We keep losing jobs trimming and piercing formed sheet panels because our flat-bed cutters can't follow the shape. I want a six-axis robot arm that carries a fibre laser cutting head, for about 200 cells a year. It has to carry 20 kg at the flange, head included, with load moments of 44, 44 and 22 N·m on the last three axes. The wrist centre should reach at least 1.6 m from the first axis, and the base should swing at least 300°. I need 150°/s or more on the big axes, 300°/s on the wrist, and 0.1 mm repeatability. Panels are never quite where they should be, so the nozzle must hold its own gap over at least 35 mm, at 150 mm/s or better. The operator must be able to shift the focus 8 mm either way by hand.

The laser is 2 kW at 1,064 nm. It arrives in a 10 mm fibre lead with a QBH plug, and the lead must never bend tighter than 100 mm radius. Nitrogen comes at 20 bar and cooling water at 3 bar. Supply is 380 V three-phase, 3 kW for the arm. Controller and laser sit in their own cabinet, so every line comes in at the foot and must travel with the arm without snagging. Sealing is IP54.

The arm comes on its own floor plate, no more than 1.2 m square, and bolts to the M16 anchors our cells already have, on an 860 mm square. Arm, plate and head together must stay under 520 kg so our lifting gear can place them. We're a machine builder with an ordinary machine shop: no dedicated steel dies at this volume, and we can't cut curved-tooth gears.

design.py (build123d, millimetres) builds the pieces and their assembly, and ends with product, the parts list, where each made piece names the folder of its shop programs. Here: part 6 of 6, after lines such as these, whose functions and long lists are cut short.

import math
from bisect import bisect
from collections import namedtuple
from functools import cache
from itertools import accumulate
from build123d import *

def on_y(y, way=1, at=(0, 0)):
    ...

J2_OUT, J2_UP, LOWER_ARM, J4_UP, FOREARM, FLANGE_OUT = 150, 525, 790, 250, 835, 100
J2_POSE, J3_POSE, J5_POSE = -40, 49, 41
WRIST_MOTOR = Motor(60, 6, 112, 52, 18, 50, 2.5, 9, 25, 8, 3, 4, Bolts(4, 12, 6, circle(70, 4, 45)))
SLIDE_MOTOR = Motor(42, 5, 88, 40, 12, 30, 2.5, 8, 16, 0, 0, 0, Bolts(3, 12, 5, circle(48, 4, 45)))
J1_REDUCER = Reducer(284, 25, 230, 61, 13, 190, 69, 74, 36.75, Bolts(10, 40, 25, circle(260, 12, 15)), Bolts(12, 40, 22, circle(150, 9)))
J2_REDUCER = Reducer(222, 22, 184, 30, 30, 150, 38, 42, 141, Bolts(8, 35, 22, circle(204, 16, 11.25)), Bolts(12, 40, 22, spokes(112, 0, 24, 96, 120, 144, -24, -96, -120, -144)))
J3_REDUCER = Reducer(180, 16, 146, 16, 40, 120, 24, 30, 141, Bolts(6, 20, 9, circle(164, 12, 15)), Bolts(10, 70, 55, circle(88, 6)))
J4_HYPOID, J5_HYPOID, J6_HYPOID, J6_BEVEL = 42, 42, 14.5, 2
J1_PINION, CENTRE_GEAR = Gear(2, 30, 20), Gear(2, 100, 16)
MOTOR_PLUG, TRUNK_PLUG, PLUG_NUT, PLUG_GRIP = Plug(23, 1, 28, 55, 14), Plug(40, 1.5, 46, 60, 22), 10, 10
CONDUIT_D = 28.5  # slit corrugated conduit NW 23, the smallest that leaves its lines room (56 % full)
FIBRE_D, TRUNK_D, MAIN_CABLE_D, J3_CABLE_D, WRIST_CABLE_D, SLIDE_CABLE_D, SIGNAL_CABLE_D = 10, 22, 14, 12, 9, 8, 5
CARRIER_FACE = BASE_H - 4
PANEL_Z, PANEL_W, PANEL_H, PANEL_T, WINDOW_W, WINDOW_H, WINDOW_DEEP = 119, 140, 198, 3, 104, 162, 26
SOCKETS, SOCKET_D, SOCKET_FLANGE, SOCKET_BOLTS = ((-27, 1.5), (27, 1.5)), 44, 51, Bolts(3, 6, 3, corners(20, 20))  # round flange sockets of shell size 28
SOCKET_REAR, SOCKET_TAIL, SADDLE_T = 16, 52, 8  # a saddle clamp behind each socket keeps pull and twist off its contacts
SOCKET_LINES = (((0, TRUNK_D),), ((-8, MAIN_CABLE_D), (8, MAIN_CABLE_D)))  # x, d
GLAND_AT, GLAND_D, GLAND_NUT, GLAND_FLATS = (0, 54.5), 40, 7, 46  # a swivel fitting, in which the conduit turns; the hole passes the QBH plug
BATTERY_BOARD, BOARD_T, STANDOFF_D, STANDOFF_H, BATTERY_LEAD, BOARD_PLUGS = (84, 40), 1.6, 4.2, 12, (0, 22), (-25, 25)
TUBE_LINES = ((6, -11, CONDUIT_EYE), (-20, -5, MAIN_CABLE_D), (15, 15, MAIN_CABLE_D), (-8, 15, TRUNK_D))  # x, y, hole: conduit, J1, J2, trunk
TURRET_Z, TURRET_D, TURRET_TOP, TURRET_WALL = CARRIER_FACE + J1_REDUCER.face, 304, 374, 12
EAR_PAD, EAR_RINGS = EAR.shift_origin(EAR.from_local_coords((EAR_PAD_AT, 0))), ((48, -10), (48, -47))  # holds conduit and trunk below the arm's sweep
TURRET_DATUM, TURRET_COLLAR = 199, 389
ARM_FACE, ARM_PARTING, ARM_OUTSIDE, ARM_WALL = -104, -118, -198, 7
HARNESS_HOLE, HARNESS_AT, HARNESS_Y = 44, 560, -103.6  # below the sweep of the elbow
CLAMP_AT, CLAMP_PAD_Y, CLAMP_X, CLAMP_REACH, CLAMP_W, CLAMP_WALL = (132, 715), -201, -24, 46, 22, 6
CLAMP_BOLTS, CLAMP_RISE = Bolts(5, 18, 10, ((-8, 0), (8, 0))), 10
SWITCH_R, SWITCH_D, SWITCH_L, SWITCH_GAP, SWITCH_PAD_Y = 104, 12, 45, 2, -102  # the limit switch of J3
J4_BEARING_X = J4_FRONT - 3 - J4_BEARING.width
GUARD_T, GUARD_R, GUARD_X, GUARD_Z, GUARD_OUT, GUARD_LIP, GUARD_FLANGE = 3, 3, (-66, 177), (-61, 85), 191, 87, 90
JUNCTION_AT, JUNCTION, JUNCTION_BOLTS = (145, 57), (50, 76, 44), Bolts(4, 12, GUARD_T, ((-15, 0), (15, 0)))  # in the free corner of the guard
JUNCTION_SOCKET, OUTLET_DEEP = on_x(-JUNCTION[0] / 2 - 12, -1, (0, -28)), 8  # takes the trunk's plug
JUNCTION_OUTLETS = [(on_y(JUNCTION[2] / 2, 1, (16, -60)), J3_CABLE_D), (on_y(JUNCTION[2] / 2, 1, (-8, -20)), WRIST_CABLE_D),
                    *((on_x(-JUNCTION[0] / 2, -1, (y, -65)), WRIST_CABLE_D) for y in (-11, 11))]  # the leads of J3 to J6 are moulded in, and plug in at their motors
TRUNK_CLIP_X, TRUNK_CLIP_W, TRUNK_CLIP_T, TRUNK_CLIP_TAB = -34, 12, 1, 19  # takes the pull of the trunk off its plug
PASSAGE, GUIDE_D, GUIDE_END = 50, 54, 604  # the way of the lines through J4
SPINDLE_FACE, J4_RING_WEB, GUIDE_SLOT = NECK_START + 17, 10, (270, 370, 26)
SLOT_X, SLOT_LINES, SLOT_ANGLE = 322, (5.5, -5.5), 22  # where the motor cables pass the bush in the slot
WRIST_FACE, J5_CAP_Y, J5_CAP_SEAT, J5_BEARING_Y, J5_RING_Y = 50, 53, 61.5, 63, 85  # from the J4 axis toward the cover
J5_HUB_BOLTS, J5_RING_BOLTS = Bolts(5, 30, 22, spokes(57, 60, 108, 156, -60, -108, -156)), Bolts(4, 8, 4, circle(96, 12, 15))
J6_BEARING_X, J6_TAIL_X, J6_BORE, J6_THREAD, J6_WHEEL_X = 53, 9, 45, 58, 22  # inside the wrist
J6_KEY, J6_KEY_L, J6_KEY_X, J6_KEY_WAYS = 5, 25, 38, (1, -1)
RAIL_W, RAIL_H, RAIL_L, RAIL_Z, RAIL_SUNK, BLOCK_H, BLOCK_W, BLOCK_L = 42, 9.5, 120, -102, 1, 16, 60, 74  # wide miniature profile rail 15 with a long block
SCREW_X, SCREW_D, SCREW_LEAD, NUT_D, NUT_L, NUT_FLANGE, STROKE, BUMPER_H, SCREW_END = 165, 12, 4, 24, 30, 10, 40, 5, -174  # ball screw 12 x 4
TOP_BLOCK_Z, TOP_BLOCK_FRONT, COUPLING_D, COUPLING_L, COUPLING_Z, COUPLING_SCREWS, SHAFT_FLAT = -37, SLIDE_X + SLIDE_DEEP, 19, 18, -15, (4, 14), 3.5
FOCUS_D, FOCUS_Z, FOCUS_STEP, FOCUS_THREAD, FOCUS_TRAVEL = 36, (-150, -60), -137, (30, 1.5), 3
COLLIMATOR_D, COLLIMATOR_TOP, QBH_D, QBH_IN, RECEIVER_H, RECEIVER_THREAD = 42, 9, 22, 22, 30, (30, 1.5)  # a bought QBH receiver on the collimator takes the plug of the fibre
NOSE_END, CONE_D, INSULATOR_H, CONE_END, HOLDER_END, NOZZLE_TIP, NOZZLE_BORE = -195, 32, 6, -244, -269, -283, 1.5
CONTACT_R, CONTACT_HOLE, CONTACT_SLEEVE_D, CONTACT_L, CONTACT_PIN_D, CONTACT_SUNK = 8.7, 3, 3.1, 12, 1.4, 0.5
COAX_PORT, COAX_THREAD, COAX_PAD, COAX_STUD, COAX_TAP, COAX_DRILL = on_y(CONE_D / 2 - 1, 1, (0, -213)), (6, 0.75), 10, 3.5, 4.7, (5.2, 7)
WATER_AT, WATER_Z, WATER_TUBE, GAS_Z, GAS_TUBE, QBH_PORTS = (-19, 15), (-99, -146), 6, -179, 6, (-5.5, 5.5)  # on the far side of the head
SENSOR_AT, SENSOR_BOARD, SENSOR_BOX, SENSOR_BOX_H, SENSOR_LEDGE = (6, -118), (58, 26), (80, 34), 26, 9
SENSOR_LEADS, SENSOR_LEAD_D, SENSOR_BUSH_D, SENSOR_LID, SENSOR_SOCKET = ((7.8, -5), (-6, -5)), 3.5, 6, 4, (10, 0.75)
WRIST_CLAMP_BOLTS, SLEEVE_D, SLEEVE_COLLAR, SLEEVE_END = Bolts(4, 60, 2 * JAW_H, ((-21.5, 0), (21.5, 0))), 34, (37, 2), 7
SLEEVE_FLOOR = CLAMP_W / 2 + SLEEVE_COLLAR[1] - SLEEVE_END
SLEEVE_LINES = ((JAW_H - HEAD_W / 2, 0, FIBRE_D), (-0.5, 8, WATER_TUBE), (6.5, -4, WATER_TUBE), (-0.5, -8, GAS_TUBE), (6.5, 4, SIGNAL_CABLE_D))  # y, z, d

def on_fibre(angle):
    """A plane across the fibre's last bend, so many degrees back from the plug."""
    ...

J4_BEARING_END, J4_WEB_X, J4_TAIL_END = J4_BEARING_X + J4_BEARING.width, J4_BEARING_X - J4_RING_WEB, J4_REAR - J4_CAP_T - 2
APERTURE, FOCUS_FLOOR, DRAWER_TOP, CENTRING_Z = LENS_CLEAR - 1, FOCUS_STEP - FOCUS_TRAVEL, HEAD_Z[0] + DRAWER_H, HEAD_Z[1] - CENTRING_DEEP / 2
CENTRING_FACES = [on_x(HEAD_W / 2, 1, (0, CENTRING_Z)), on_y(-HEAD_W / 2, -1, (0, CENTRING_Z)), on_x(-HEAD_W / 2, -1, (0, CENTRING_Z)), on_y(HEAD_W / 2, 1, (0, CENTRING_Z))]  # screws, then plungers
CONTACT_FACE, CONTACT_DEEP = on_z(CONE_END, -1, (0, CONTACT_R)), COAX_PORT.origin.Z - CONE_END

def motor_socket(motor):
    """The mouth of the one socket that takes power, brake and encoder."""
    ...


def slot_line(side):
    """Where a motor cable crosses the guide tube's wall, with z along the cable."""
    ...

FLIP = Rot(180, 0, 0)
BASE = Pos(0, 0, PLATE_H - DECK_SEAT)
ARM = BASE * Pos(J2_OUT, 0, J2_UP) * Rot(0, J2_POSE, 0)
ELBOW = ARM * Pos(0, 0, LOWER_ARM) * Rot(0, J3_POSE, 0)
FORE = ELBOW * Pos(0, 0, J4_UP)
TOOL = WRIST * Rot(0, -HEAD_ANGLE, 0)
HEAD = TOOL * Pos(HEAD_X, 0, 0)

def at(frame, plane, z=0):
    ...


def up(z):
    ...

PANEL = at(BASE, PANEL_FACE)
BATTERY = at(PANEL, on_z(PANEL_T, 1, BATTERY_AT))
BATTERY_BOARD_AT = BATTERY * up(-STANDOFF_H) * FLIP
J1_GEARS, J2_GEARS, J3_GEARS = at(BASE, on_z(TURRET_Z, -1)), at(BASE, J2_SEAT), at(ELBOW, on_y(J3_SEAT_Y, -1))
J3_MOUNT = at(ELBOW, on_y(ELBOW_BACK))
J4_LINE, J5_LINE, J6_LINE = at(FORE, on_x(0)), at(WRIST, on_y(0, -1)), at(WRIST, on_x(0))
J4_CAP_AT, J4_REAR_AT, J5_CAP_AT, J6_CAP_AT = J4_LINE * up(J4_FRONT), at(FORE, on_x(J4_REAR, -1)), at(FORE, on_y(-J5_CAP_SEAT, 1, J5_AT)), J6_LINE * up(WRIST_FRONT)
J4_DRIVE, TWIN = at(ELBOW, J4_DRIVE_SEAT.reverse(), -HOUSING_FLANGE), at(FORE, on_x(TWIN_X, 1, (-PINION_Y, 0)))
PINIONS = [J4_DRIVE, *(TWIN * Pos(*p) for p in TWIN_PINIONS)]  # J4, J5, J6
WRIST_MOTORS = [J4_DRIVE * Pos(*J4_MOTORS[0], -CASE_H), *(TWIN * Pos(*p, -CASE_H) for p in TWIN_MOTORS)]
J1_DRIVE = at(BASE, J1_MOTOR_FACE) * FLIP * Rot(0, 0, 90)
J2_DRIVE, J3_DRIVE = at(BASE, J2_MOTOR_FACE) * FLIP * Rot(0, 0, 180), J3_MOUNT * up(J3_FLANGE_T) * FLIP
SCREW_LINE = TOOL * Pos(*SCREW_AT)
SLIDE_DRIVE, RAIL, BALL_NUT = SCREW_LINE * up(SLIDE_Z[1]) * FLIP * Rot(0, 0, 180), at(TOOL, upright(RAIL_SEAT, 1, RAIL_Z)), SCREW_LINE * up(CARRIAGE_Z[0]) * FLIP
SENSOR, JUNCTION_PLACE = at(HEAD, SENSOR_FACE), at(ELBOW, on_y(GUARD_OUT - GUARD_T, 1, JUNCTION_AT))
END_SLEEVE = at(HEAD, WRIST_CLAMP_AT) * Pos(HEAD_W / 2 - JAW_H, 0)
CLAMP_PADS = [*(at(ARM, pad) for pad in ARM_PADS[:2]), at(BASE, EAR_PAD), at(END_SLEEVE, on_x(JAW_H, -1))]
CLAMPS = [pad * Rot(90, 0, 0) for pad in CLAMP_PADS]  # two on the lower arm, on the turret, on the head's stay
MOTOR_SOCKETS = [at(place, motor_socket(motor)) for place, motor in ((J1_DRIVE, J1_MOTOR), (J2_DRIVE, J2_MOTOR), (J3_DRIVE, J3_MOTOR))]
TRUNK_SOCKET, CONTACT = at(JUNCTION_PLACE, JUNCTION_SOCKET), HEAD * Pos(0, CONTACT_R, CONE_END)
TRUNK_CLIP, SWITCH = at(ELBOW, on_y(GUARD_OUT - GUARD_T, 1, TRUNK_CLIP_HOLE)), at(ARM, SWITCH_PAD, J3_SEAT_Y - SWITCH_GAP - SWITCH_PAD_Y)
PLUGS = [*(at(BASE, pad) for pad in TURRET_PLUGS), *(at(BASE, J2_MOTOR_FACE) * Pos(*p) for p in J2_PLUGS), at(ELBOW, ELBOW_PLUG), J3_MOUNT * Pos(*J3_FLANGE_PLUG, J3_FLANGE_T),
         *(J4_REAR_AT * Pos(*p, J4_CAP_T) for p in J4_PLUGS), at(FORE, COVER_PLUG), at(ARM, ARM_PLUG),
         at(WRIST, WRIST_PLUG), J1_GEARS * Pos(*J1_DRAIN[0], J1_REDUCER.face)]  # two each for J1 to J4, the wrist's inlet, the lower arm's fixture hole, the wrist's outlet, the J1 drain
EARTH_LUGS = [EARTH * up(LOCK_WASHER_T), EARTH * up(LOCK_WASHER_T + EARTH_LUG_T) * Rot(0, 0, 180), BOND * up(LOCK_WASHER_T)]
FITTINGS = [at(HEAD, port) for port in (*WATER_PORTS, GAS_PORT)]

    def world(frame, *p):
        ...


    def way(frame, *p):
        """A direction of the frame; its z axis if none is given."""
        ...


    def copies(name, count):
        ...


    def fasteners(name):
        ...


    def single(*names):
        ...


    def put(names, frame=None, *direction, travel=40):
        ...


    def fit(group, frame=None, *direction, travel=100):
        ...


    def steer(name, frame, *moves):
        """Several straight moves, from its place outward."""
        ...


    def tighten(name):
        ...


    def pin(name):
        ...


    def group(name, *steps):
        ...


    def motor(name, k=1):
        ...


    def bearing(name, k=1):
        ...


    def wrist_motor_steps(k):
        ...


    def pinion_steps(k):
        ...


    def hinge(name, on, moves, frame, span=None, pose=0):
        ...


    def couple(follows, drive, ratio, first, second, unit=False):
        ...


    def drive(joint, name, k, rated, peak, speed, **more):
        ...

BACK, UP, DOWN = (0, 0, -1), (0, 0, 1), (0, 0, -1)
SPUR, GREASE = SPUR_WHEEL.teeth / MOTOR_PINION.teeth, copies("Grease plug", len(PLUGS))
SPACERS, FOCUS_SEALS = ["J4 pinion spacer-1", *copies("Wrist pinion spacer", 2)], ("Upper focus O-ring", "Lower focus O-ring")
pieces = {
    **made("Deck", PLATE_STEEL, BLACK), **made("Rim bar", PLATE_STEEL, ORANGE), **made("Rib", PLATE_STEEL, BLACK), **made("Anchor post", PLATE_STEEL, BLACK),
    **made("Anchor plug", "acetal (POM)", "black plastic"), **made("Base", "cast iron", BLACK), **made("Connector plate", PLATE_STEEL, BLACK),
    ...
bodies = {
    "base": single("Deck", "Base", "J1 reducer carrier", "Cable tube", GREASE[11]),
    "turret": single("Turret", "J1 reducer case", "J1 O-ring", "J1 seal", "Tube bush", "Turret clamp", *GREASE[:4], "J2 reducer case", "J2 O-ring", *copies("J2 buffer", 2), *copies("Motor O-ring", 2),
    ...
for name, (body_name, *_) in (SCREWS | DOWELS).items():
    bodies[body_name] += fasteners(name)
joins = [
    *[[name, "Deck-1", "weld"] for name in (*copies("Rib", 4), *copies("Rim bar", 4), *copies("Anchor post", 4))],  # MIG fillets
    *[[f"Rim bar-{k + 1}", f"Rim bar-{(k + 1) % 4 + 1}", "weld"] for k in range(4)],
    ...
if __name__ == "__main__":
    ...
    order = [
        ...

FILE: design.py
        put("J2 buffer-1", BASE), put("J2 buffer-2", BASE, 1, 0, 0), put(GREASE[:2], BASE), put(GREASE[2:4], PLUGS[2]),
        put("Tube bush", BASE), put("Turret clamp", BASE, travel=70), tighten("Turret clamp screw"),
        group("J1 motor", put(motor("J1 motor")), put("Motor O-ring-1", J1_DRIVE, travel=60), put("J1 pinion", J1_DRIVE, travel=60), put("J1 pinion washer", J1_DRIVE), tighten("J1 pinion screw, thread lock")),
        fit("J1 motor", BASE), tighten("J1 motor screw"),
        group("J2 reducer", put(["J2 reducer case", "J2 reducer carrier"]), put("J2 O-ring", J2_GEARS, *BACK)), fit("J2 reducer", J2_GEARS), tighten("J2 case screw"),
        group("J2 motor", put(motor("J2 motor")), put("Motor O-ring-2", J2_DRIVE, travel=70), put("J2 reducer input gear", J2_DRIVE, travel=60), tighten("J2 gear screw")),
        fit("J2 motor", J2_DRIVE, *BACK), tighten("J2 motor screw"),
        put("Lower arm", J2_GEARS, travel=60), tighten("J2 carrier screw"), put(copies("Conduit clamp", 2), J2_GEARS), tighten("Clamp screw"), put(GREASE[9], PLUGS[9]),
        {"put": ["Harness grommet-1"], "in_place": "opened"}, put("J3 limit switch", SWITCH), put("Switch nut", SWITCH),
        group("elbow", put(["J3 reducer case", "J3 reducer carrier"]), put("J3 O-ring", J3_GEARS, *BACK, travel=50), put("Elbow", J3_GEARS, *BACK, travel=60), tighten("J3 case screw"), put(GREASE[4], PLUGS[4]),
              put(["J3 inner O-ring", "J3 outer O-ring"], J3_GEARS)),
        fit("elbow", J3_MOUNT), tighten("J3 carrier screw"),
        group("J3 flange", put("J3 motor flange"), {"put": ["J3 flange O-ring-1"], "in_place": "opened"}, put(GREASE[5], J3_MOUNT)), fit("J3 flange", J3_MOUNT), tighten("J3 flange screw"),
        group("J3 motor", put(motor("J3 motor")), put("J3 motor O-ring", J3_DRIVE, travel=50), put("J3 reducer input gear", J3_DRIVE), tighten("J3 gear screw")),
        fit("J3 motor", J3_MOUNT, travel=120), tighten("J3 motor screw"),
        put(bearing("J4 bearing"), J4_LINE), put("J4 cap", J4_LINE), put("J4 seal", J4_LINE), tighten("J4 cap screw"),
        group("flange", put("J6 cap"), put("J6 seal", J6_LINE), put("Tool flange", J6_LINE, travel=100), put(bearing("J6 bearing"), J6_LINE, *BACK, travel=70),
              *[put(f"J6 key-{k + 1}", J6_LINE, way, 0, 0) for k, way in enumerate(J6_KEY_WAYS)],
              put("J6 bevel wheel", J6_LINE, *BACK, travel=60), put("J6 locknut", J6_LINE, *BACK), pin("Flange dowel")),
        group("wrist", put("Wrist housing"), pin("J5 hub dowel"), put("J6 tail seal", J6_LINE, travel=70), put(GREASE[10], PLUGS[10]), fit("flange", J6_LINE), tighten("J6 cap screw")),
        group("J5 hub", put("J5 hub"), put("J5 ring shim", J5_LINE), put("J5 hypoid ring", J5_LINE), put(copies("J5 ring screw", len(J5_RING_BOLTS.points)), J5_LINE, *BACK), put(bearing("J6 shaft bearing", 1), J5_LINE, *BACK),
              put("J6 shaft spacer", J5_LINE), put(bearing("J6 shaft bearing", 2), J5_LINE), put("J6 shaft shim", J5_LINE, *BACK), put("J6 bevel pinion shaft", J5_LINE, *BACK, travel=70)),
        *[wrist_motor_steps(k) for k in (1, 2, 3)],
        group("wrist drive", put("Wrist pinion housing"), {"put": ["Dam seal-1"], "in_place": "opened"}, *pinion_steps(2), *pinion_steps(3), pin("Wrist case dowel"), put("Wrist gear case", TWIN, *BACK), tighten("Wrist gear case screw"),
              fit("J5 motor", TWIN, *BACK), fit("J6 motor", TWIN, *BACK), tighten("Wrist motor screw")),
        group("guide tube", put("Guide tube"), put("Slot bush", J5_LINE)),
        group("forearm", put("Forearm"), fit("guide tube", J4_LINE, *BACK, travel=420), put("Exit bush", J4_LINE), put("J4 spindle", J4_LINE, *BACK), tighten("Spindle screw"),
              put(bearing("J5 bearing"), J5_CAP_AT), put("J5 cap", J5_CAP_AT), put("J5 seal", J5_CAP_AT), tighten("J5 cap screw"), fit("J5 hub", J5_LINE), put("J5 seal sleeve", J5_CAP_AT), put("J5 sleeve O-ring", J5_CAP_AT),
              fit("wrist", J5_CAP_AT), tighten("J5 hub screw"), put("J6 ring shim", J5_LINE), put("J6 hypoid ring", J5_LINE), put("J6 shaft nut", J5_LINE), pin("Wrist drive dowel"), fit("wrist drive", J5_LINE), tighten("Wrist drive screw"),
              put("Side cover", J5_LINE), tighten("Cover screw"), put(GREASE[8], J5_LINE)),
        fit("forearm", J4_LINE), *[put(name, J4_LINE, *BACK, travel=130) for name in ("J4 ring shim", "J4 hypoid ring", "J4 spindle O-ring", "J4 tail tube")], tighten("J4 ring screw"),
        put("J4 rear cap", J4_REAR_AT), put("J4 tail seal", J4_REAR_AT), tighten("J4 rear cap screw"), put(GREASE[6:8], J4_REAR_AT),
        group("J4 drive", put("J4 pinion housing"), *pinion_steps(1), pin("J4 case dowel"), put("J4 gear case", J4_DRIVE, *BACK), tighten("J4 gear case screw"), fit("J4 motor", J4_DRIVE, *BACK), tighten("J4 motor screw")),
        fit("J4 drive", J4_DRIVE, *BACK), tighten("J4 drive screw"),
        put(copies("Guard post", 2), J3_MOUNT),
        group("guard", put("Motor guard"), put("Junction block", JUNCTION_PLACE, *BACK), tighten("Junction screw"),
              put("Trunk clip", TRUNK_CLIP, *BACK), tighten("Trunk clip screw"), put("Trunk clip nut", TRUNK_CLIP, *BACK)),
        fit("guard", J4_LINE, travel=260), tighten("Guard screw"), tighten("Guard post screw"),
        group("slide drive", put(["Ball screw", "Ball nut"]), put("Carriage", TOOL, travel=150), tighten("Ball nut screw"),
              group("bearing block", put("Screw bearing block"), put(bearing("Screw bearing", 1), TOOL, *DOWN), put(bearing("Screw bearing", 2), TOOL, travel=50), put("Slide bumper-1", TOOL, *DOWN)),
              fit("bearing block", TOOL), put("Ball screw locknut", TOOL), put("Coupling", TOOL), put(motor("Slide motor"), TOOL), tighten("Slide motor screw"), put(copies("Coupling set screw", 2), RAIL),
              put("Blanking plug-3", RAIL)),
        group("sensor", put("Sensor box"), put(["Lead bush", "Sensor socket"], SENSOR), put("Sensor board", SENSOR, *BACK), tighten("Sensor board screw")),
        group("lenses", put("Focus cell"), put("Focus lens", HEAD, travel=100), put("Lens spacer", HEAD, travel=100), put("Collimating lens", HEAD), put("Optic O-ring-1", HEAD), put("Lens retainer", HEAD),
              {"put": single(*FOCUS_SEALS), "in_place": "opened"}),
        group("drawer", put("Glass drawer"), put("Cover glass", HEAD, *DOWN), put("Glass seal", HEAD, *DOWN)),
        group("cone", put("Sensor cone"), put("Cone socket", SENSOR), put(["Contact pin", "Contact sleeve"], HEAD, *DOWN), put(["Nozzle holder", "Nozzle contact"], HEAD, *DOWN), put("Nozzle", HEAD, *DOWN)),
        group("head", put("Head body"), put("Water plug", HEAD, *DOWN), fit("lenses", HEAD), put("Collimator", HEAD),
              *[put(name, at(HEAD, face)) for name, face in zip(copies("Centring screw", 2) + copies("Centring plunger", 2), CENTRING_FACES)], tighten("Collimator screw"), put("QBH receiver", HEAD),
              pin("Nose dowel"), put("Nose", HEAD, *DOWN), tighten("Nose screw"), fit("drawer", RAIL, travel=60), put(copies("Drawer screw", 2), RAIL),
              put("Insulator", HEAD, *DOWN), fit("cone", HEAD, *DOWN), put([*copies("Water fitting", 2), "Gas fitting"], SENSOR), fit("sensor", SENSOR), tighten("Sensor box screw")),
        group("tool", put("Slide body"), put(copies("Blanking plug", 2), SENSOR, *BACK), put("Slide bumper-2", TOOL, travel=10), pin("Bearing block dowel"), put(["Rail", "Rail block"], RAIL, travel=70),
              *[{**put(fasteners("Rail screw")[2 * k:2 * k + 2], RAIL), "aside": {"Rail block-1": [by * v for v in way(TOOL)]}} for k, by in enumerate((10, 42, -10))],
              fit("slide drive", RAIL), tighten("Bearing block screw"), tighten("Carriage screw"), pin("Head dowel"), put("Spatter shield", RAIL), fit("head", RAIL), tighten("Head screw"),
              put("Conduit stay", SENSOR), tighten("Stay screw")),
        put("Head bracket", J6_LINE), tighten("Bracket screw"), pin("Slide dowel"), fit("tool", RAIL), tighten("Slide screw"), put("Fibre plug", HEAD),
        *[put(name, CLAMP_PADS[3], travel=70) for name in ("Wrist clamp-1", "End sleeve", "Wrist clamp-2")], tighten("Wrist clamp screw"),
        *[put(name, mouth) for name, mouth in zip(copies("Motor plug", 2), MOTOR_SOCKETS)],

        steer("Motor plug-3", ELBOW, (12, 0, 0), (0, 0, -42), (0, -45, 0), (0, 0, -120)), steer("Trunk plug-1", ELBOW, (-12, 0, 0), (0, -40, 0), (-12, 0, 0), (0, -45, 0), (0, 0, 55), (0, 200, 0)),
    ]

    def spot(body_name, frame, x, y, z, *heading):
        return [body_name, world(frame, x, y, z), way(frame, *heading) if heading else None]

    def spots(body_name, frame, *points):
        return [spot(body_name, frame, *p) for p in points]

    def cable(d, *runs, finish="black rubber"):
        """A point without a heading of its own takes the mean of the two legs that meet there."""
        through = [[*p] for run in runs for p in run]
        legs = [(Vector(b[1]) - Vector(a[1])).normalized() for a, b in zip(through, through[1:])]
        for p, before, after in zip(through, legs[:1] + legs, legs + legs[-1:]):
            p[2] = p[2] or [round(v, 4) for v in (before + after).normalized()]
        return {"d": d, "finish": finish, "through": through}

    def into(body_name, mouth, deep=0, straight=6):
        """The straight end of a cable in a socket whose z points out."""
        return spots(body_name, mouth, (0, 0, straight, 0, 0, -1), (0, 0, -deep, 0, 0, -1))

    def out_of(body_name, mouth, *at):
        return [spot(body_name, mouth, *at, *UP)]

    def into_plug(body_name, mouth, plug):
        return into(body_name, mouth * up(plug.length), PLUG_GRIP, 0)

    def up_the_tube(k, *bends):
        """Round the inside of the base, and through the middle of J1 to the bush, which turns with the turret."""
        x, y, _ = TUBE_LINES[k]
        return [*spots("base", BASE, *bends, (x, y, CARRIER_FACE, *UP)), spot("turret", BASE, x, y, TURRET_COLLAR, *UP)]

    def through_saddle(socket, k=0):
        x, y = SOCKETS[socket]
        return spots("base", PANEL, *[(x + SOCKET_LINES[socket][k][0], y, PANEL_T - z, *DOWN) for z in (SOCKET_REAR, SOCKET_TAIL)])

    def through_turret_clamp(k):
        return spots("turret", CLAMPS[2], *[(*EAR_RINGS[k], end * CLAMP_W / 2, *DOWN) for end in (1, -1)])

    def from_junction(k):
        return spots("elbow", at(JUNCTION_PLACE, JUNCTION_OUTLETS[k][0]), (0, 0, -OUTLET_DEEP, *UP), (0, 0, 0, *UP))

    def to_wrist_motor(k, *bends):
        side = SLOT_LINES[k - 1]
        return cable(WRIST_CABLE_D, from_junction(k + 1), spots("elbow", ELBOW, *bends),
                     spots("forearm", FORE, *[(x, -14, side, 1, 0, 0) for x in (J4_TAIL_END, GUIDE_SLOT[0])]), spots("forearm", at(J4_LINE, slot_line(side)), (0, 0, -12, *UP), (0, 0, 12, *UP)),
                     spots("forearm", FORE, (407, -63, math.copysign(21, side))), into("forearm", at(WRIST_MOTORS[k], motor_socket(WRIST_MOTOR)), straight=20))

    def to_head(k, bends, end):
        """A line that leaves the conduit through its own hole in the end sleeve."""
        y, z, d = SLEEVE_LINES[k]
        return cable(d, spots("head", END_SLEEVE, (y, z, SLEEVE_FLOOR, *UP), (y, z, SLEEVE_FLOOR + SLEEVE_END, *UP)), spots("head", HEAD, *bends), end)

    def push_in(k):
        return into("head", FITTINGS[k] * up(19), 14, 0)

    CONDUIT_AT, CLIP_Y, SOCKET_IN = (CLAMP_X - CLAMP_REACH, CLAMP_PAD_Y - CLAMP_RISE), GUARD_OUT - GUARD_T - TRUNK_CLIP_T - TRUNK_D / 2, PANEL_T - SOCKET_REAR
    PLUG_IN, SENSOR_IN = BATTERY_BOARD_AT * up(BOARD_T + 7), SENSOR * Pos(*SENSOR_LEADS[0], SENSOR_BOX_H)
    WATER_IN, WATER_OUT = (at(HEAD, on_y(20, 1, (x, COLLIMATOR_TOP + 5))) for x in QBH_PORTS)
    LUG_END, EARTH_WIRE = (0, 9.5, 14), {"finish": "green plastic"}
    slit = spots("head", HEAD, (-202, 8, 166))  # where the slide's cable leaves the conduit
    round_the_elbow = [spot("lower arm", ARM, 0, HARNESS_Y - ARM_WALL / 2, HARNESS_AT, 0, 1, 0.15),
                       *spots("elbow", ELBOW, (150, -35, -154), (67, 28, -154), (-43, 76, -142), (-162, 88, -87), (-184, 94, -16), (-154, 117, 38)),
                       *[spot("elbow", ELBOW, TRUNK_CLIP_X + end * TRUNK_CLIP_W / 2, CLIP_Y, JUNCTION_AT[1], 1, 0, 0) for end in (-1, 1)],
                       spot("elbow", ELBOW, 10, 168, JUNCTION_AT[1], 1, -0.4, 0), *into_plug("elbow", TRUNK_SOCKET, TRUNK_PLUG)]

    # The controller, the laser and the chiller stand in a cabinet of their own, which is left out.
    # Supply rails, all from that cabinet (380 V, three-phase; 3 kW for the arm, which draws about 1 kW on average):
    #   48 V, 8 A peak, for the slide's drive;  24 V, 4 A, for the brakes and the limit switch;  12 V, 0.1 A, for the gap sensor;  5 V, 1.5 A, for the encoders
    #   6 V, under 1 mA, from four C cells through the battery board to both sockets: keeps the encoders' counts while the supply is off
    # One hybrid cable reaches each motor, with three phases, earth, a pair from its drive's brake output and the encoder's supply, battery and data:
    #   J1, J2: motor socket, 4 x 2.5 mm2 each.  J3 to J6: trunk socket, trunk, junction block, then 4 x 1.5 mm2 (J3) and 4 x 0.5 mm2.
    #   The lead of the J3 limit switch lies in the trunk's sleeve as far as its plug, from where the trunk takes it to a safe input of the stop chain.
    # These three cables lie in a loop round the inside of the base: a metre of each, from its saddle to the bush, takes the 170 degrees of J1.
    # The earth cores of both sockets and a lead to the base casting are joined at the earth screw, whose outer nuts take the earth lead of the shop.
    # The conduit is a split sleeve, which is closed round its lines once they lie in the arm. It carries the fibre with the pair of its plug's interlock, the gas,
    # water in and out, the slide motor's cable (4 x 0.5 mm2, brake, encoder) and the gap sensor's (12 V, ground, pulses, reference pulses).
    # It is held only at the head. It turns in the gland, the bush and the eyes, and its lines lie loose in it, so that the twist of J1 spreads over
    # the 4 m in the arm and the length to the cabinet; the wrist and the slide draw what length they need from the loop behind the elbow.
    # The water goes through the fibre's plug and then through the head. The nozzle's lead is coaxial; its screen is the guard.
    # Conduit and fibre bend at 100 or more; the loop behind the turret keeps the conduit out of the arm's sweep
    # The stop buttons (cabinet, pendant) and the gate open both channels of the cabinet's stop chain: its contactors cut the bus, the 48 V,
    # the brakes and the laser. The arm itself has no button and no fan, and works only inside a light-tight cell.
    cables = [
        cable(CONDUIT_D, spots("base", PANEL, (*GLAND_AT, 38, *DOWN), (*GLAND_AT, -12, *DOWN)), up_the_tube(0, (-45, -6, 112)),
              spots("turret", BASE, (-29, 20, 524), (-137, 83, 559), (-238, 96, 491), (-266, 31, 386)), through_turret_clamp(0), spots("turret", BASE, (-68, -228, 310), (27, -245, 344)),
              spots("lower arm", BASE, (71, -238, 415), (55, -217, 518)), spots("lower arm", ARM, (*CONDUIT_AT, CLAMP_AT[0] - CLAMP_W / 2, *UP), (*CONDUIT_AT, CLAMP_AT[1] + CLAMP_W / 2, *UP)),
              spots("elbow", ELBOW, (-108, -193, -35), (-180, -149, 22), (-200, -105, 90), (-165, -62, 174), (-92, -23, 221)),
              spots("forearm", FORE, (J4_TAIL_END - 10, 8, 0, 1, 0, 0), (GUIDE_END - 80, 8, 0, 1, 0, 0), (625, 7, 10), (709, 9, 60), (752, 10, 103)), slit,
              spots("head", END_SLEEVE, (0, 0, -CLAMP_W / 2 - SLEEVE_COLLAR[1], *UP), (0, 0, SLEEVE_FLOOR, *UP))),
        cable(MAIN_CABLE_D, through_saddle(1, 0), up_the_tube(1, (-66, 42, 142), (45, 116, 153), (113, 49, 135), (89, -74, 154), (-6, -121, 68), (-76, -87, 95), (-43, -12, 174)),
              spots("turret", BASE, (-19, -27, 448), (-6, -62, 547)), into_plug("turret", MOTOR_SOCKETS[0], MOTOR_PLUG)),
        cable(MAIN_CABLE_D, through_saddle(1, 1), up_the_tube(2, (-58, 76, 142), (30, 114, 185), (108, 48, 177), (93, -70, 195), (21, -116, 155), (3, -64, 77), (30, 24, 104)),
              spots("turret", BASE, (0, 21, 454), (-73, 48, 497), (-128, 138, 520), (-57, 210, 525)), into_plug("turret", MOTOR_SOCKETS[1], MOTOR_PLUG)),
        cable(TRUNK_D, through_saddle(0), up_the_tube(3, (-82, -41, 107), (40, -109, 47), (108, -61, 20), (100, 77, 18), (34, 120, 14), (-49, 93, 33), (-74, 38, 94)),
              spots("turret", BASE, (-37, 32, 457), (-110, 65, 473), (-186, 76, 408), (-220, 6, 321)),
              through_turret_clamp(1), spots("turret", BASE, (-76, -195, 299), (62, -245, 318), (162, -249, 411)),
              spots("lower arm", ARM, (4, -192, -3), (0, -168, 120, *UP), (-17, -154, 377), (-21, -179, 482), (-9, -157, 535)), round_the_elbow),
        cable(4, [spot("lower arm", SWITCH, 0, 0, -SWITCH_L, *DOWN)], spots("lower arm", ARM, (0, -159, 668), (0, -164, 600), (0, -140, 563)), round_the_elbow),
        cable(J3_CABLE_D, from_junction(0), spots("elbow", ELBOW, (156, 128, 17, -3, 0, -5), (144, 128, 5, -5, 0, -3), (126, 128, 0, -1, 0, 0)), into_plug("elbow", MOTOR_SOCKETS[2], MOTOR_PLUG)),
        cable(WRIST_CABLE_D, from_junction(1), spots("elbow", ELBOW, (125, 165, 2), (82, 142, -29), (73, 100, -50), (91, 76, -64), (111, 65, -63), (126, 60, -51)), into("elbow", at(WRIST_MOTORS[0], motor_socket(WRIST_MOTOR)), 2, 0)),
        to_wrist_motor(1, (60, 111, 69), (4, 80, 95), (-25, 34, 164), (-12, -9, 229)),
        to_wrist_motor(2, (60, 106, 56), (15, 74, 92), (-12, 35, 162), (-5, -1, 224)),
        cable(SLIDE_CABLE_D, slit, spots("flange", TOOL, (44, -2, 147), (59, -12, 97), (83, -5, 77)), into("flange", at(SLIDE_DRIVE, motor_socket(SLIDE_MOTOR)), 8, 4)),
        to_head(0, [(*on_fibre(angle).origin, *on_fibre(angle).z_dir) for angle in (52, 35, 17, 0)], [spot("head", HEAD, 0, 0, COLLIMATOR_TOP + 22, *DOWN)]),
        to_head(1, [(-28, 17, 146), (-5, 51, 100), (-4, 59, 39)], into("head", WATER_IN, 8, 0)),
        cable(WATER_TUBE, spots("head", WATER_OUT, (0, 0, -8, *UP), (0, 0, 0, *UP)), spots("head", HEAD, (3, 50, 1), (-11, 78, -55), (-17, 71, -89)), push_in(0)),
        to_head(2, [(-36, 37, 129), (-29, 75, 51), (-23, 97, -107), (-20, 77, -137)], push_in(1)),
        to_head(3, [(-38, 19, 135), (-31, 59, 70), (-30, 88, -126), (-8, 70, -168)], push_in(2)),
        to_head(4, [(-29, 29, 138), (-7, 79, 41), (0, 110, -77), (1, 92, -103)], into("head", SENSOR_IN * up(11), 6, 0)),
        cable(SENSOR_LEAD_D, into("head", SENSOR_IN, SENSOR_BOX_H - SENSOR_LEDGE - 0.5, -6)),
        cable(SENSOR_LEAD_D, spots("head", SENSOR, (*SENSOR_LEADS[1], SENSOR_LEDGE + 0.5, *UP), (*SENSOR_LEADS[1], SENSOR_BOX_H + 2, *UP)),
              spots("head", HEAD, (4, 80, -137), (10, 74, -181), (3, 49, -207)), into("head", at(HEAD, COAX_PORT, 9), 4, 0)),
        cable(1, spots("head", CONTACT, (0, 0, CONTACT_L + 2, *UP), (0, 0, CONTACT_DEEP - 3, *UP)), [spot("head", at(HEAD, COAX_PORT), 0, 0, -COAX_STUD, *UP)], finish="white plastic"),
        cable(3, spots("base", BATTERY, (*BATTERY_LEAD, 3, *DOWN), (*BATTERY_LEAD, -23, *DOWN), (0, 19, -31), (0, 11, -34), (0, 3, -31)), [spot("base", PLUG_IN, 0, 0, 2, *DOWN)], finish="red plastic"),
        *[cable(3, out_of("base", PLUG_IN, plug, 0, 0), spots("base", PANEL, (plug, -49, -34), (x, -31, -38), (x, -20, -31), (x, y - 16, SOCKET_IN, *UP)), finish="red plastic") for plug, (x, y) in zip(BOARD_PLUGS, SOCKETS)],
        *[cable(4, out_of("base", EARTH_LUGS[0], *LUG_END), spots("base", PANEL, *bends, (x, y + 16, SOCKET_IN, *UP)), **EARTH_WIRE)
          for (x, y), bends in zip(SOCKETS, ([(34, 41, -31), (8, 32, -40), (-20, 21, -31)], [(40, 42, -33), (34, 32, -39), (28, 21, -33)]))],
        cable(4, out_of("base", EARTH_LUGS[1], *LUG_END), spots("base", BASE, (-107, 46, 76), (-62, 58, 147)), [spot("base", EARTH_LUGS[2], *LUG_END, *DOWN)], **EARTH_WIRE),
    ]

    FOCUS_TURN = 360 * FOCUS_TRAVEL / FOCUS_THREAD[1]

    def pose(*angles, **more):
        return {**{f"J{k + 1}": angle for k, angle in enumerate(angles)}, **more}

    TRIM = [(-39, 49, -24, 46, 0, -35), (-29, 37, -17, 36, -7, -27), (-15, 29, -14, 21, -11, -16), (0, 26, -12, 0, -14, 0), (15, 29, -14, -21, -11, 16), (29, 37, -17, -36, -7, 27), (39, 49, -24, -46, 0, 35)]
    HOLE = [(20, 14, -3, -22, -6, 19), (18, 3, 2, -17, -2, 15), (4, 1, 2, -4, -3, 4), (-3, 10, -2, 3, -9, -3), (3, 20, -7, -4, -12, 3), (13, 21, -8, -17, -10, 13), (20, 14, -3, -22, -6, 19)]

    product = {
        "name": "Six-axis fibre laser cutting robot arm",
        "yearly": 200,
        "pieces": pieces,
        "bodies": bodies,
        "joins": joins,
        "joints": [
            hinge("J1", "base", "turret", BASE * up(TURRET_Z), (-170, 170)),
            hinge("J2", "turret", "lower arm", J2_GEARS * FLIP, (-100, 160), J2_POSE),
            hinge("J3", "lower arm", "elbow", J3_GEARS * FLIP, (-110, 85), J3_POSE),
            hinge("J4", "elbow", "forearm", J4_LINE * up(J4_BEARING_X), (-200, 200)),
            hinge("J5", "forearm", "wrist", J5_LINE * up(J5_BEARING_Y) * FLIP, (-180, 180), J5_POSE),
            hinge("J6", "wrist", "flange", J6_LINE * up(J6_BEARING_X), (-450, 450)),
            {"name": "height", "type": "slide", "on": "flange", "moves": "head", "at": world(RAIL, 0, 0, RAIL_H), "axis": way(TOOL), "range": [-STROKE / 2, STROKE / 2]},
            hinge("centre gear", "turret", "centre gear", BASE * up(TURRET_Z)),
            hinge("J1 rotor", "turret", "J1 rotor", J1_DRIVE * FLIP),
            hinge("J2 rotor", "turret", "J2 rotor", J2_DRIVE * FLIP),
            hinge("J3 rotor", "elbow", "J3 rotor", J3_DRIVE * FLIP),
            *[hinge(f"J{k + 4} pinion", "forearm" if k else "elbow", f"J{k + 4} pinion", place) for k, place in enumerate(PINIONS)],
            *[hinge(f"J{k + 4} rotor", "forearm" if k else "elbow", f"J{k + 4} rotor", place) for k, place in enumerate(WRIST_MOTORS)],
            hinge("J6 shaft", "wrist", "J6 shaft", J5_LINE * up(J5_BEARING_Y)),
            hinge("slide rotor", "flange", "slide rotor", SCREW_LINE * up(TOP_BLOCK_Z)),
            {**hinge("focus", "head", "focus cell", HEAD * up(FOCUS_FLOOR), (-FOCUS_TURN, FOCUS_TURN)), "type": "screw", "pitch": FOCUS_THREAD[1], "holds_by": ["Upper focus O-ring-1", "Head body-1"]},
        ],
        # The post of J1 and the buffers of J2 stand just past the ends of their ranges; J3 to J6 have no hard stop.
        "stops": [{"joint": "height", "at": STROKE / 2, "between": ["Carriage-1", "Slide bumper-1"]}, {"joint": "height", "at": -STROKE / 2, "between": ["Ball nut-1", "Slide bumper-2"]},
                  {"joint": "focus", "at": FOCUS_TURN, "between": ["Focus cell-1", "Collimator-1"]}, {"joint": "focus", "at": -FOCUS_TURN, "between": ["Focus cell-1", "Head body-1"]}],
        "couples": [
            couple("centre gear", "J1", J1_REDUCER.ratio, "J1 reducer input", "J1 reducer carrier", True),
            couple("J1 rotor", "centre gear", -CENTRE_GEAR.teeth / J1_PINION.teeth, "J1 pinion", "Centre gear"),
            couple("J2 rotor", "J2", J2_REDUCER.ratio, "J2 reducer input gear", "J2 reducer carrier", True),
            couple("J3 rotor", "J3", -J3_REDUCER.ratio, "J3 reducer input gear", "J3 reducer carrier", True),
            couple("J4 pinion", "J4", J4_HYPOID, "J4 hypoid pinion", "J4 hypoid ring", True),
            couple("J5 pinion", "J5", J5_HYPOID, "J5 hypoid pinion", "J5 hypoid ring", True),
            couple("J6 shaft", "J6", J6_BEVEL, "J6 bevel pinion shaft", "J6 bevel wheel", True),
            couple("J6 pinion", "J6 shaft", J6_HYPOID, "J6 hypoid pinion", "J6 hypoid ring", True),
            *[couple(f"J{k + 3} rotor", f"J{k + 3} pinion", -SPUR, f"Motor pinion-{k}", f"Spur wheel-{k}") for k in (1, 2, 3)],
            couple("slide rotor", "height", -360 / SCREW_LEAD, "Ball screw", "Ball nut", True),
        ],
        # Motor torque x ratio x 0.8 (0.75 through a hypoid set, 0.7 with the bevel pair too), or the rating of the gearing where that is less
        "drives": [
            drive("J1", "J1 motor", 1, 780, 2350, 195), drive("J2", "J2 motor", 1, 1225, 3060, 175), drive("J3", "J3 motor", 1, 410, 1030, 180),
            drive("J4", "Wrist motor", 1, 76, 190, 360), drive("J5", "Wrist motor", 2, 76, 190, 360), drive("J6", "Wrist motor", 3, 48, 110, 550, **{"with": "J5"}),
            drive("height", "Slide motor", 1, 400, 1200, 200),
        ],
        # The payload is the rating of the bare flange; bracket, slide and head, which are drawn, use 6 kg of it.
        "tools": [{"on": "Tool flange-1", "at": world(J6_LINE, 0, 0, FLANGE_OUT), "payload_kg": 20}],
        "cables": cables,
        "order": order,
        "show": [
            {"move": pose(*TRIM[0], height=STROKE / 2), "seconds": 1.1},
            {"move": {"height": -STROKE / 2 + 5}, "seconds": 0.3},
            *[{"move": pose(*step), "seconds": 0.35, "steady": True} for step in TRIM[1:]],
            {"move": pose(*HOLE[0], height=STROKE / 2), "seconds": 0.6},
            *[{"move": pose(*step, height=0), "seconds": 0.2, "steady": True} for step in HOLE[1:]],
            {"move": pose(0, 0, 0, 0, 0, 0, height=0), "seconds": 1},
        ],
        "stands": False,
        "mounted": copies("Anchor post", 4),  # by M16 floor anchors, which the site supplies
        "spec": {
            "grams": 461000,
            "volts": 380, "watts": 3000, "ip": 54,
            "loads": [{"joint": "J4", "newton_metres": 44}, {"joint": "J5", "newton_metres": 44}, {"joint": "J6", "newton_metres": 22}],
            "flows": [{"of": "water", "bar": 3, "in": world(FITTINGS[0], 0, 0, 17), "out": world(FITTINGS[1], 0, 0, 17), "bore": 3},
                      {"of": "nitrogen", "bar": 20, "in": world(FITTINGS[2], 0, 0, 17), "out": world(HEAD, 0, 0, NOZZLE_TIP + 1), "bore": NOZZLE_BORE}],
        },
    }
